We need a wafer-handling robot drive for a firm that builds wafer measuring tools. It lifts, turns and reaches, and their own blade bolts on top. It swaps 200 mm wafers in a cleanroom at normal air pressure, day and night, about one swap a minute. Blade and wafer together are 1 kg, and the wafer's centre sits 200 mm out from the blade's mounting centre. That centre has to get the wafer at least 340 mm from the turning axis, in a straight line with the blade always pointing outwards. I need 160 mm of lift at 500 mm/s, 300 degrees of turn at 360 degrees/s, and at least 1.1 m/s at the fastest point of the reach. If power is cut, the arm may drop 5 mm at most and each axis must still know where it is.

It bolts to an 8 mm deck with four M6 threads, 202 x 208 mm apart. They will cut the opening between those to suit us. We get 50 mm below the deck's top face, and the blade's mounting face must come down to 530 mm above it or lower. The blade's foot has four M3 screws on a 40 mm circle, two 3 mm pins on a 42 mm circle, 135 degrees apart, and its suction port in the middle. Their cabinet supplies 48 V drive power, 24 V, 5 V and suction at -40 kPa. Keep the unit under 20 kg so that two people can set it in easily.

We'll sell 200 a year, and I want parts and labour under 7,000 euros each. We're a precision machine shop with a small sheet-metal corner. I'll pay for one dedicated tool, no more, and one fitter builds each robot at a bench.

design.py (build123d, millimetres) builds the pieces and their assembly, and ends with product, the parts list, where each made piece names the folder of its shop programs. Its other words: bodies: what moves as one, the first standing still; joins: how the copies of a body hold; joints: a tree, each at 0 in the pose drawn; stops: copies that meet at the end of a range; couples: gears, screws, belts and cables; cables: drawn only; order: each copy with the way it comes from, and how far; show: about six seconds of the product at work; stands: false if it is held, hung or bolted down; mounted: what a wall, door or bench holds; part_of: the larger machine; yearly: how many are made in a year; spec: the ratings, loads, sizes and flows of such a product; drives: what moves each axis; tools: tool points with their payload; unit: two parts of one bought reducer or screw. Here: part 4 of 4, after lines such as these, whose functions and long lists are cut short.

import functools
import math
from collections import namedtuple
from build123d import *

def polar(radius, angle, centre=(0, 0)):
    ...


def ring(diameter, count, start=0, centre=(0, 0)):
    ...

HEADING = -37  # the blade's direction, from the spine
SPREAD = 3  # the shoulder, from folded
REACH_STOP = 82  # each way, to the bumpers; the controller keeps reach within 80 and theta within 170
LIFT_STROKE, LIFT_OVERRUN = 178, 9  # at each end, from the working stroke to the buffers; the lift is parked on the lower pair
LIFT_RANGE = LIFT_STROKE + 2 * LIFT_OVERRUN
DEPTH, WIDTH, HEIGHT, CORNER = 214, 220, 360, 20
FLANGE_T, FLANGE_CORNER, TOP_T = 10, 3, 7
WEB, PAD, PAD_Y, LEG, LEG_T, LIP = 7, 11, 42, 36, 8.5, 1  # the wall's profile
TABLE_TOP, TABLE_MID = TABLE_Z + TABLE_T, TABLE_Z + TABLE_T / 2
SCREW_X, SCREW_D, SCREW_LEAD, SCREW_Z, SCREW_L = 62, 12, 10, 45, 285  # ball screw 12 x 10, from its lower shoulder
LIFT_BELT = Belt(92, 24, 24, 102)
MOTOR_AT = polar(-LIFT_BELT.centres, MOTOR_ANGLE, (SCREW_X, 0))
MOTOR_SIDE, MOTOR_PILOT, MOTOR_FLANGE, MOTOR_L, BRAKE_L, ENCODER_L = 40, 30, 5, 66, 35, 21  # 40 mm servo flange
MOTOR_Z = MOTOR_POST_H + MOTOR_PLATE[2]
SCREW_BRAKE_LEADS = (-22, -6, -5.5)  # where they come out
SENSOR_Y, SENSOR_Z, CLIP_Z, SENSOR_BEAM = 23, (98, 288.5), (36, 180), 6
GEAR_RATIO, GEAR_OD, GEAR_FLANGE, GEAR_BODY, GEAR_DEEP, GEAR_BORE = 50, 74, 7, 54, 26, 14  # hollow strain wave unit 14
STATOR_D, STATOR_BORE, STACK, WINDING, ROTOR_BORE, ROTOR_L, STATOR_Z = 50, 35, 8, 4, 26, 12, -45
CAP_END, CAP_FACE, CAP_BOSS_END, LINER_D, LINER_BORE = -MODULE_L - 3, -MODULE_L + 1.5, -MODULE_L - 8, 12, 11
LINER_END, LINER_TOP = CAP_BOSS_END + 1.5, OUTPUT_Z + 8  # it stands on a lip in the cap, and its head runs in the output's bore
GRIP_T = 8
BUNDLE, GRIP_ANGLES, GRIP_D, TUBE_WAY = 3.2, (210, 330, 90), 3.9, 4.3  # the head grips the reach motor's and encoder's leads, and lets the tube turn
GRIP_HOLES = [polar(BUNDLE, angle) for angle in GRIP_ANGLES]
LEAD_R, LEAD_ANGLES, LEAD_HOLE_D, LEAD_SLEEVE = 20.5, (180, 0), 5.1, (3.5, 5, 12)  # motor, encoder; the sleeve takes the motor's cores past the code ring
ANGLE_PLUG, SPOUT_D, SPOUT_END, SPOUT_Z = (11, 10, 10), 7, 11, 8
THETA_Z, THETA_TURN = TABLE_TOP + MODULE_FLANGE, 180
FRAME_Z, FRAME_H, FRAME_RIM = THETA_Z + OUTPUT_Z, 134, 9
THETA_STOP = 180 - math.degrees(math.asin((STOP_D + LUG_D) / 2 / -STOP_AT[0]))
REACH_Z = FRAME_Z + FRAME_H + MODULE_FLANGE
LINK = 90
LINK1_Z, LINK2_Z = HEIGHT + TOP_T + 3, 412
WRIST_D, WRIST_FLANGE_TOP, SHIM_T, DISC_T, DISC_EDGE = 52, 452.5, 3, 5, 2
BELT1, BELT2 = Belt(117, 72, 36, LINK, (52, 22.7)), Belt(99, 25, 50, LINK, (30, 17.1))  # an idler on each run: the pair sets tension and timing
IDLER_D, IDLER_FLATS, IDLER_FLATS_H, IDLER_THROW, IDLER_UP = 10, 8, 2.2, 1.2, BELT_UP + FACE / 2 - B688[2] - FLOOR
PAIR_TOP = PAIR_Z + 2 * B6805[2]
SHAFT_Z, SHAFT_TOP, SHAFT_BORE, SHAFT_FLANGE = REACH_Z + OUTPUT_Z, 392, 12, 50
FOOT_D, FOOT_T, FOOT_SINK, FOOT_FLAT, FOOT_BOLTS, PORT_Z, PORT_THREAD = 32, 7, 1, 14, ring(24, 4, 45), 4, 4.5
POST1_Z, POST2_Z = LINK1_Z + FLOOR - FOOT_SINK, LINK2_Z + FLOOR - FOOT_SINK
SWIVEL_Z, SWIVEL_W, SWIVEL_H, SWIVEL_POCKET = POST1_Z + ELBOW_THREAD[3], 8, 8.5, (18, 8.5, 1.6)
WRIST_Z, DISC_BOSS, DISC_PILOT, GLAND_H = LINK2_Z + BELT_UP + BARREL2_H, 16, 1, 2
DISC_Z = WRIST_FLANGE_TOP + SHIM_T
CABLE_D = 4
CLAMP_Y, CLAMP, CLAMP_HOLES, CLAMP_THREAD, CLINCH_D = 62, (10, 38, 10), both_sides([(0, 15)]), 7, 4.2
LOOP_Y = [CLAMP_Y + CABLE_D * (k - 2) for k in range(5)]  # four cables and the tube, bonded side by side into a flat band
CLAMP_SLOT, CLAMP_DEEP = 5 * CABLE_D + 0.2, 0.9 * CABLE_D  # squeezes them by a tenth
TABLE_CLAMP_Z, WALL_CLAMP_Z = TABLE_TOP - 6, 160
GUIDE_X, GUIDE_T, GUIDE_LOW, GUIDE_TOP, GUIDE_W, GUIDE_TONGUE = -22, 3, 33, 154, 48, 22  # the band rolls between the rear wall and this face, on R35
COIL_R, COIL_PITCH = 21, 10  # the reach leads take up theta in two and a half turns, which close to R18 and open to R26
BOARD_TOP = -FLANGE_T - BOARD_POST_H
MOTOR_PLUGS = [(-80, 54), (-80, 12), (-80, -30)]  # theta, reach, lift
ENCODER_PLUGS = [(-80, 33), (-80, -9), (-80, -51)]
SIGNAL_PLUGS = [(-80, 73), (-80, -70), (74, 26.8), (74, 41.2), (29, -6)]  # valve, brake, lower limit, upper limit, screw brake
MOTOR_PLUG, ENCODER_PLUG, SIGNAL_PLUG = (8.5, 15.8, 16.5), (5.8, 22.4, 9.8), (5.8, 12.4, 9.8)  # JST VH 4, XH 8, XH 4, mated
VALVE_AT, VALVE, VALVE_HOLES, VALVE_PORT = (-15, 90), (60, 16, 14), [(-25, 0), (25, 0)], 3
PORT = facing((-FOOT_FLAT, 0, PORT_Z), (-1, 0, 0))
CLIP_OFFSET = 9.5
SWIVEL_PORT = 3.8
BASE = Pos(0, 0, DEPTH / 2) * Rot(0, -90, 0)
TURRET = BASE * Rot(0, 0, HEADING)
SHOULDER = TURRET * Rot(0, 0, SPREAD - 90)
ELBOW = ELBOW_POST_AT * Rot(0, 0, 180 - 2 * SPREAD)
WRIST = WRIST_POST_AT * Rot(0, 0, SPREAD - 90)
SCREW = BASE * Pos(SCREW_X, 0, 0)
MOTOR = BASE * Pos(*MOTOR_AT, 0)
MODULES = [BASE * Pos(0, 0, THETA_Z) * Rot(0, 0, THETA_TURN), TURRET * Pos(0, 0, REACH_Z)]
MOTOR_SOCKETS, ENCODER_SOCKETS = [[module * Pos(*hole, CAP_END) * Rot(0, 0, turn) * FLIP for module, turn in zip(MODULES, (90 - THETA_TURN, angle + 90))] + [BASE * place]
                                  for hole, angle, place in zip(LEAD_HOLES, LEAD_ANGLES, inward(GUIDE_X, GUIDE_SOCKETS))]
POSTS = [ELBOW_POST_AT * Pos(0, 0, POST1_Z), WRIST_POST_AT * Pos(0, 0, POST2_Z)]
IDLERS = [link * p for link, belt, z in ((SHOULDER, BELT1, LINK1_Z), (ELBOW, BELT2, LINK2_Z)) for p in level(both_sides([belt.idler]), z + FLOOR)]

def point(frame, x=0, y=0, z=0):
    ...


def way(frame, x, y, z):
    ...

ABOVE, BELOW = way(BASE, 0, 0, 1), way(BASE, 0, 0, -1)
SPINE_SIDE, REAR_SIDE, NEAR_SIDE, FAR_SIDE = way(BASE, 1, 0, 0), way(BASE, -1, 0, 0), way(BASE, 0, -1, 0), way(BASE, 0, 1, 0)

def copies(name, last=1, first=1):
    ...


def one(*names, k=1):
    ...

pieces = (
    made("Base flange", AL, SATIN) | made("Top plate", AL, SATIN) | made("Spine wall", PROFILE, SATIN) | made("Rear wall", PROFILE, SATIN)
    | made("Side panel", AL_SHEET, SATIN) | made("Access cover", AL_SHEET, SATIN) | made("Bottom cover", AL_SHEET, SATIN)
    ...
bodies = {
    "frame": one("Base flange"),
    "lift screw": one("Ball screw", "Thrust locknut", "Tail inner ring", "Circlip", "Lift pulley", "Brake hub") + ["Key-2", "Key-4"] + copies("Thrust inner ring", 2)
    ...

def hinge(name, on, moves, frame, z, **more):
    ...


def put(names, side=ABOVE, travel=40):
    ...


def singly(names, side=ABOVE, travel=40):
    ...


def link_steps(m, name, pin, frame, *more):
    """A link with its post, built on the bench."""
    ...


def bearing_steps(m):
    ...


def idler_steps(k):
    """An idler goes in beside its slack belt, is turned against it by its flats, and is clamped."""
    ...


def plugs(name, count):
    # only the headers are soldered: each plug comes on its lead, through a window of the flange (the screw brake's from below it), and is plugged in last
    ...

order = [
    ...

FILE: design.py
    put("@first link"), put("Shoulder pulley-1"), put(copies("Pulley screw", 6)), put("First belt-1"),
    put("Drive hub-1"), put(copies("Shaft screw", 4) + copies("Hub screw", 4)),
    put("Elbow pulley-1", travel=60), *bearing_steps(0), *idler_steps(1), *idler_steps(2),
    *singly(one("First lid", "Elbow lid")), put(copies("First lid screw", 6)), put("Key-1", way(SHOULDER, -1, 0, 0), 10),
    *link_steps(1, "second link", "Wrist post-1", ELBOW),
    put("@second link"), put(copies("Elbow screw", 4)), *singly(one("Post pulley", "Elbow locknut")), put(one("Swivel stem", "Swivel body")),
    *singly(one("Second belt", "Wrist pulley")), *bearing_steps(1), put("Wrist locknut-1"), *idler_steps(3), *idler_steps(4),
    put("Second lid-1"), put(copies("Second lid screw", 4)),
    *singly(one("Wrist flange", "Wrist shim")),
    {"group": "tool disc", "steps": [{"put": one("Tool disc")}, put("Wrist O-ring-1", BELOW, 10)]},
    put("@tool disc"), put(copies("Disc screw", 4)), put("Blade O-ring-1", travel=10),
    {"group": "board", "steps": [{"put": one("Junction board")}, *plugs("Motor", 3), *plugs("Encoder", 3), *plugs("Signal", 5), put(one("Signal socket", "Power socket")),
                                 put("Cell holder-1", travel=10), put("Backup cell-1", NEAR_SIDE, 30)]},
    put(copies("Board standoff", 6), BELOW), put("@board", BELOW), put(copies("Cover standoff", 6), BELOW),
    put("Bottom cover-1", BELOW, 50), put(copies("Cover screw", 6), BELOW),
    put("Access cover-1", SPINE_SIDE, 10), put(copies("Access screw", 4), SPINE_SIDE, 15), put("Nameplate-1", SPINE_SIDE, 10),
    put("Side panel-1", NEAR_SIDE), put(copies("Panel screw", 5), NEAR_SIDE), put("Hazard label-1", NEAR_SIDE, 10),
    put("Side panel-2", FAR_SIDE), put(copies("Panel screw", 10, 6), FAR_SIDE),
]

# Supply, all from the controller's cabinet, whose stop button and door interlock cut the three drives and both brakes' 24 V:
#   48 V three-phase, 3.4 A a drive and 8 A peak: Power socket -> Motor plugs 1 to 3 -> theta, reach and lift motors (4 x 0.34 mm2, one of them earth)
#   5 V 0.5 A: Signal socket -> Encoder plugs 1 to 3 -> theta, reach and lift encoders (BiSS-C, four pairs and a screen)
#   3 V 30 uA: Backup cell -> Encoder plugs 1 to 3 -> the three turn counters, for two years without power; a lost count is found again at the axis's stop
#   24 V 1 A: Signal socket -> Signal plug 1 -> suction valve and its pressure switch; plugs 3 and 4 -> lower and upper limit sensors
#   24 V 0.6 A, switched: Signal socket -> Signal plugs 2 and 5 -> lift brake and screw brake, which close without it: 33 V clamps let them bite in 20 ms, after 2 mm of fall
#   Suction, -40 kPa: M5 port in the flange -> valve -> loop -> both module bores -> inner shaft -> elbow post -> rotary elbow -> wrist post -> tool disc
# The band ends in plugs, at the theta module and on the band guide. From the guide two short leads, pinned once they are through theta's liner,
# coil up the drive frame to plugs on the reach module.
RISE, FALL, INWARD = (0, 0, 1), (0, 0, -1), (0, -1, 0)
LOOP_FIXED, LOOP_MOVING = PAD - DEPTH / 2 + CLAMP_DEEP / 2, GUIDE_X - CLAMP_DEEP / 2
LOOP_FOOT = TABLE_CLAMP_Z + CLAMP[0]
LOOP_R = (LOOP_MOVING - LOOP_FIXED) / 2
LOOP_Z = LOOP_FOOT + LIFT_RANGE / 2
LINER_MOUTH, GRIP_TOP = THETA_Z + CAP_BOSS_END, LINER_TOP + GRIP_T


def via(body, frame, at, heading):
    return [body, point(frame, *at), way(frame, *heading)]


def from_plug(at, size):
    return [via("frame", BASE, (*at, BOARD_TOP + size[2]), RISE), via("frame", BASE, (*at, 0), RISE)]


def band(line):
    """Up the rear wall, over the rolling loop's crown, down the guide and through the carriage's clamp, with the slack for the whole lift."""
    y = LOOP_Y[line]
    return [via("frame", BASE, (LOOP_FIXED, y, WALL_CLAMP_Z - CLAMP[0]), RISE), via("frame", BASE, (LOOP_FIXED, y, LOOP_Z), RISE),
            via("frame", BASE, (LOOP_FIXED + LOOP_R, y, LOOP_Z + LOOP_R), (1, 0, 0)),
            via("carriage", BASE, (LOOP_MOVING, y, LOOP_FOOT + LOOP_R), FALL), via("carriage", BASE, (LOOP_MOVING, y, TABLE_CLAMP_Z - CLAMP[0] / 2), FALL)]


def under_table(line, low, bearing, bend):
    """On down the guide, and round to a level run at that height and bearing."""
    return [via("carriage", BASE, (LOOP_MOVING, LOOP_Y[line], low + bend), FALL),
            via("carriage", BASE, (*polar(bend, bearing, (LOOP_MOVING, LOOP_Y[line])), low), (*polar(1, bearing), 0))]


def into_plug(body, socket):
    return [via(body, socket, (x, 0, SPOUT_Z), (-1, 0, 0)) for x in (SPOUT_END, SPOUT_END / 2)]


def through_theta(hole, bend):
    x, y = polar(BUNDLE, GRIP_ANGLES[hole] + THETA_TURN)
    return [via("carriage", BASE, (x, y + bend, LINER_MOUTH - bend), INWARD), via("carriage", BASE, (x, y, LINER_MOUTH), RISE),
            via("carriage", MODULES[0], (*GRIP_HOLES[hole], GRIP_TOP), RISE)]


def on_coil(radius, angle, z, outward, upward):
    """A place on a lead that climbs clockwise."""
    return via("column", TURRET * Rot(0, 0, angle), (radius, 0, z), (outward, -1, upward))

def reach_lead(k, sockets):
    """From the back of the guide's socket through the liner, and round the coil to the reach module."""
    start, floor, top = GRIP_ANGLES[k] + THETA_TURN - HEADING, THETA_Z + GRIP_TOP, REACH_Z + CAP_END - SPOUT_Z - 2
    turned, bend = (start - LEAD_ANGLES[k]) % 360 + 2 * 360, 13
    coil = [on_coil(COIL_R, LEAD_ANGLES[k] + a, top - COIL_PITCH * a / 360, 0, COIL_PITCH / (2 * math.pi * COIL_R)) for a in range(turned - 170, 150, -90)]
    return ([via("carriage", sockets[2], (0, 0, z), FALL) for z in (0, -GUIDE_T)] + through_theta(k, bend) + [on_coil(bend, start - 60, floor + 20, 0.8, 0.8)]
            + coil + [via("column", sockets[1], (SPOUT_END + bend, -bend, SPOUT_Z + 2), (0, 1, -0.1))] + into_plug("column", sockets[1]))


def module_lead(m, sockets, to, core=(0, 0)):
    return [via(("carriage", "column")[m], sockets[m], (*core, z), FALL) for z in (0, CAP_END - to)]


def to_lift_motor(at, size, z, lane):
    face = MOTOR_AT[0] - MOTOR_SIDE / 2 - 9
    return from_plug(at, size) + [via("frame", BASE, (face - lane, MOTOR_AT[1], z - lane), RISE), via("frame", BASE, (face, MOTOR_AT[1], z), (1, 0, 0))]


def to_screw_brake(lane):
    (x, y), (face, side, z) = SIGNAL_PLUGS[4], SCREW_BRAKE_LEADS
    return [via("frame", BASE, (x, y + 1.25 * lane, BOARD_TOP + SIGNAL_PLUG[2]), RISE),
            via("frame", BASE, (SCREW_X + face, side + 1.25 * lane, z - FLANGE_T), (1, 0, 0))]


def to_sensor(k):
    x, y = DEPTH / 2 - WEB - 3.5, SENSOR_Y + CLIP_OFFSET + (k - 0.5) * 3.2
    beam = SENSOR_Z[k] + (2 * k - 1) * SENSOR_BEAM
    return from_plug(SIGNAL_PLUGS[2 + k], SIGNAL_PLUG) + [
        via("frame", BASE, (x, y, CLIP_Z[0] - 4), RISE), via("frame", BASE, (x, y, CLIP_Z[0] + 4), RISE),
        *[via("frame", BASE, (x, y, CLIP_Z[1] + 4), RISE)] * k,
        via("frame", BASE, (x, SENSOR_Y + 16, beam - 10), RISE), via("frame", BASE, (x, SENSOR_Y + 6.5, beam), (0, -1, 0))]


def to_valve(lane, x, z):
    at = (SIGNAL_PLUGS[0][0], SIGNAL_PLUGS[0][1] + 2.6 * lane)
    end = (VALVE_AT[0] + x, VALVE_AT[1] + 2.6 * lane, VALVE[2] + z)
    return from_plug(at, SIGNAL_PLUG) + [via("frame", BASE, (end[0] - 30, *end[1:]), (1, 0, 0)), via("frame", BASE, end, (1, 0, 0))]


def cable(diameter, colour, through):
    return {"d": diameter, "finish": f"{colour} plastic", "through": through}


TO_BARB = LINK - FOOT_FLAT - 4
cables = [
    cable(CABLE_D, "orange", from_plug(MOTOR_PLUGS[0], MOTOR_PLUG) + band(2) + under_table(2, 19, -35, 15) + into_plug("carriage", MOTOR_SOCKETS[0])),
    cable(CABLE_D, "black", from_plug(ENCODER_PLUGS[0], ENCODER_PLUG) + band(1) + under_table(1, 26, -90, 18) + into_plug("carriage", ENCODER_SOCKETS[0])),
    cable(CABLE_D, "orange", from_plug(MOTOR_PLUGS[1], MOTOR_PLUG) + [via("frame", BASE, (-74, LOOP_Y[4], 100), RISE)] + band(4) + into_plug("carriage", MOTOR_SOCKETS[2])),
    cable(CABLE_D, "black", from_plug(ENCODER_PLUGS[1], ENCODER_PLUG) + band(0) + into_plug("carriage", ENCODER_SOCKETS[2])),
    cable(CABLE_D, "orange", reach_lead(0, MOTOR_SOCKETS)), cable(CABLE_D, "black", reach_lead(1, ENCODER_SOCKETS)),
    *[cable(1.4, colour, module_lead(m, MOTOR_SOCKETS, STATOR_Z - WINDING, core)) for m in range(2) for colour, core in zip(("red", "white", "black"), ring(1.7, 3))],
    *[cable(3, "black", module_lead(m, ENCODER_SOCKETS, CAP_FACE)) for m in range(2)],
    cable(CABLE_D, "orange", to_lift_motor(MOTOR_PLUGS[2], MOTOR_PLUG, MOTOR_Z + MOTOR_L - 12, 14)),
    cable(CABLE_D, "black", to_lift_motor(ENCODER_PLUGS[2], ENCODER_PLUG, MOTOR_Z + MOTOR_L + BRAKE_L + ENCODER_L / 2, 28)),
    cable(3, "red", to_lift_motor(SIGNAL_PLUGS[1], SIGNAL_PLUG, MOTOR_Z + MOTOR_L + BRAKE_L / 2, 21)),
    cable(1.6, "red", to_screw_brake(-1)), cable(1.6, "black", to_screw_brake(1)),
    cable(3, "yellow", to_sensor(0)), cable(3, "yellow", to_sensor(1)),
    cable(1.6, "red", to_valve(-1, -5, 11)), cable(1.6, "black", to_valve(1, -5, 11)), cable(3, "grey", to_valve(0, -19, 5)),  # coil, pressure switch
    cable(CABLE_D, "blue", [via("frame", BASE, (VALVE_AT[0] - VALVE[0] / 2 - 5, VALVE_AT[1], VALVE[2] / 2), (-1, 0, 0)), via("frame", BASE, (-76, VALVE_AT[1] - 2, 34), (-0.2, -0.1, 1))]
          + band(3) + under_table(3, 14, -70, 20) + through_theta(2, 20)
          + [via("column", TURRET, (0, 0, REACH_Z + CAP_BOSS_END), RISE), *[via("column", MODULES[1], (*GRIP_HOLES[2], z), RISE) for z in (LINER_TOP, GRIP_TOP)],
             via("first link", SHOULDER, (-3, 0, SHAFT_TOP - 7), RISE), via("first link", SHOULDER, (11, 0, SHAFT_TOP + 7), (1, 0, 0)),
             via("first link", SHOULDER, (27, 0, SHAFT_TOP + 7), (1, 0, 0)), via("first link", SHOULDER, (TO_BARB - 4, 0, POST1_Z + PORT_Z), (1, 0, 0))]),
    cable(CABLE_D, "blue", [via("second link", ELBOW, (10, 0, SWIVEL_Z + SWIVEL_PORT), (1, 0, 0)), via("second link", ELBOW, (TO_BARB - 14, 0, POST2_Z + PORT_Z), (1, 0, 0)),
                            via("second link", ELBOW, (TO_BARB - 4, 0, POST2_Z + PORT_Z), (1, 0, 0))]),
]

THETA_RANGE, REACH_RANGE = [[round(side * stop - pose, 1) for side in (-1, 1)] for stop, pose in ((THETA_STOP, HEADING), (REACH_STOP, SPREAD))]
product = {
    "name": "Wafer handling robot drive unit",
    "yearly": 200,
    "pieces": pieces,
    "bodies": bodies,
    "joins": [
        *[[dowel, ("Spine wall-1", "Rear wall-1")[k // 4], "press"] for k, dowel in enumerate(copies("Wall dowel", 8))],
        ["Stop bush-1", "Carriage table-1", "press"], ["Theta stop-1", "Stop bush-1", "press"], ["Theta lug-1", "Drive frame-1", "press"],
        ["Reach lug-1", "Inner shaft-1", "press"], ["Hub dowel-1", "Inner shaft-1", "press"], ["Hub dowel-2", "First link-1", "press"],
        ["Neck ring-1", "First link-1", "press"], *[[nut, "Band guide-1", "press"] for nut in copies("Clinch nut", 2)],
        *[one("Liner head", "Cable liner", k=k) + ["press"] for k in (1, 2)],
        ["Blade O-ring-1", "Tool disc-1", "press"],  # stretched onto its groove's inner wall, so that it stays when the blade is off
        ["Column cap-1", "Column-1", "glue"],
        *[one(part, seat, k=k) + ["glue"] for k in (1, 2)
          for part, seat in (("Stator", "Motor housing"), ("Rotor", "Rotor sleeve"), ("Cable liner", "Motor cap"), ("Lead sleeve", "Motor cap"))],
        ["Hazard label-1", "Side panel-1", "glue"], ["Nameplate-1", "Spine wall-1", "glue"],
        *[[header, "Junction board-1", "solder"] for header in copies("Motor header", 3) + copies("Encoder header", 3) + copies("Signal header", 5) + one("Signal socket", "Power socket", "Cell holder")],
    ],
    "joints": [
        {"name": "lift", "type": "slide", "on": "frame", "moves": "carriage", "at": point(BASE, z=TABLE_MID), "axis": ABOVE, "range": [0, LIFT_RANGE]},
        hinge("theta", "carriage", "column", BASE, FRAME_Z, range=THETA_RANGE),
        hinge("reach", "column", "first link", BASE, PAIR_TOP, range=REACH_RANGE),
        hinge("elbow", "first link", "second link", ELBOW, LINK2_Z),  # its belt gives it 164 degrees each way from folded, not whole turns
        hinge("wrist", "second link", "wrist", WRIST, WRIST_Z),  # likewise 82 degrees each way
        hinge("lift screw", "frame", "lift screw", SCREW, SCREW_Z),
        hinge("lift rotor", "frame", "lift rotor", MOTOR, MOTOR_Z),
        hinge("theta rotor", "carriage", "theta rotor", MODULES[0], STATOR_Z),
        hinge("reach rotor", "column", "reach rotor", MODULES[1], STATOR_Z),
        *[hinge(f"idler {k + 1}", ("first link", "second link")[k // 2], f"idler {k + 1}", frame, IDLER_UP) for k, frame in enumerate(IDLERS)],
    ],
    "stops": [
        {"joint": "lift", "at": 0, "between": ["Carriage table-1", "Buffer-1"]}, {"joint": "lift", "at": LIFT_RANGE, "between": ["Carriage table-1", "Buffer-3"]},
        *[{"joint": "theta", "at": end, "between": ["Theta lug-1", "Theta stop-1"]} for end in THETA_RANGE],
        *[{"joint": "reach", "at": end, "between": ["Reach lug-1", bumper]} for end, bumper in zip(REACH_RANGE, ("Bumper-2", "Bumper-1"))],
    ],
    "couples": [
        {"follows": "lift screw", "drive": "lift", "ratio": -360 / SCREW_LEAD, "between": ["Ball screw-1", "Ball nut-1"], "unit": True},
        {"follows": "lift rotor", "drive": "lift screw", "ratio": LIFT_BELT.first / LIFT_BELT.second, "between": ["Lift pulley-2", "Lift pulley-1"], "belt": "Lift belt-1"},
        {"follows": "theta rotor", "drive": "theta", "ratio": -GEAR_RATIO, "between": ["Reducer input-1", "Reducer output-1"], "unit": True},
        {"follows": "reach rotor", "drive": "reach", "ratio": -GEAR_RATIO, "between": ["Reducer input-2", "Reducer output-2"], "unit": True},
        {"follows": "elbow", "drive": "reach", "ratio": -BELT1.first / BELT1.second, "between": ["Elbow pulley-1", "Shoulder pulley-1"], "belt": "First belt-1"},
        {"follows": "wrist", "drive": "elbow", "ratio": -BELT2.first / BELT2.second, "between": ["Wrist pulley-1", "Post pulley-1"], "belt": "Second belt-1"},
        *[{"follows": f"idler {k + 1}", "drive": joint, "between": [f"Idler outer ring-{2 * k + 1}", f"{joint.capitalize()} pulley-1"], "belt": belt, "crossed": True}
          for k, (joint, belt) in enumerate([("elbow", "First belt-1")] * 2 + [("wrist", "Second belt-1")] * 2)],  # they roll on the belts' backs
    ],
    "drives": [
        {"joint": "lift", "by": ["Lift motor-1", "Lift rotor-1"], "rated": 175, "peak": 450, "speed": 500, "brake": True},  # 0.32 N m on a lead of 10, less 13% in belt and screw; the controller lowers at 50 at most
        {"joint": "theta", "by": ["Stator-1", "Rotor-1"], "rated": 5.4, "peak": 10, "speed": 360},  # rated: the reducer's; peak: the controller's limit
        {"joint": "reach", "by": ["Stator-2", "Rotor-2"], "rated": 5.4, "peak": 10, "speed": 400},
    ],
    "tools": [{"on": "Tool disc-1", "at": point(WRIST, z=DISC_Z + DISC_T), "payload_kg": 1}],
    "cables": cables,
    "order": order,
    "show": [
        {"move": {"theta": 22, "lift": 40}, "seconds": 0.7},
        {"move": {"reach": 72}, "seconds": 0.8},
        {"move": {"lift": 50}, "seconds": 0.3},
        {"move": {"reach": 0}, "seconds": 0.8},
        {"move": {"theta": 120, "lift": LIFT_OVERRUN + LIFT_STROKE}, "seconds": 1.1},
        {"move": {"reach": 72}, "seconds": 0.8},
        {"move": {"lift": LIFT_OVERRUN + LIFT_STROKE - 10}, "seconds": 0.3},
        {"move": {"reach": 0}, "seconds": 0.8},
        {"move": {"theta": 0, "lift": 0}, "seconds": 3.8},
    ],
    "stands": False,
    "mounted": ["Base flange-1"],
    "part_of": "wafer measuring tool",
    "spec": {"grams": 15200, "volts": 48,
             # the suction runs on from each barb in the tubes among the cables, and never fills the links
             "flows": [{"of": "air", "bar": -0.4, "in": point(WRIST, z=DISC_Z + DISC_T - 1), "out": point(POSTS[1] * PORT, z=7), "bore": 1.5},
                       {"of": "air", "bar": -0.4, "in": point(ELBOW, 9, 0, SWIVEL_Z + SWIVEL_PORT), "out": point(POSTS[0] * PORT, z=7), "bore": 1.2}]},
}
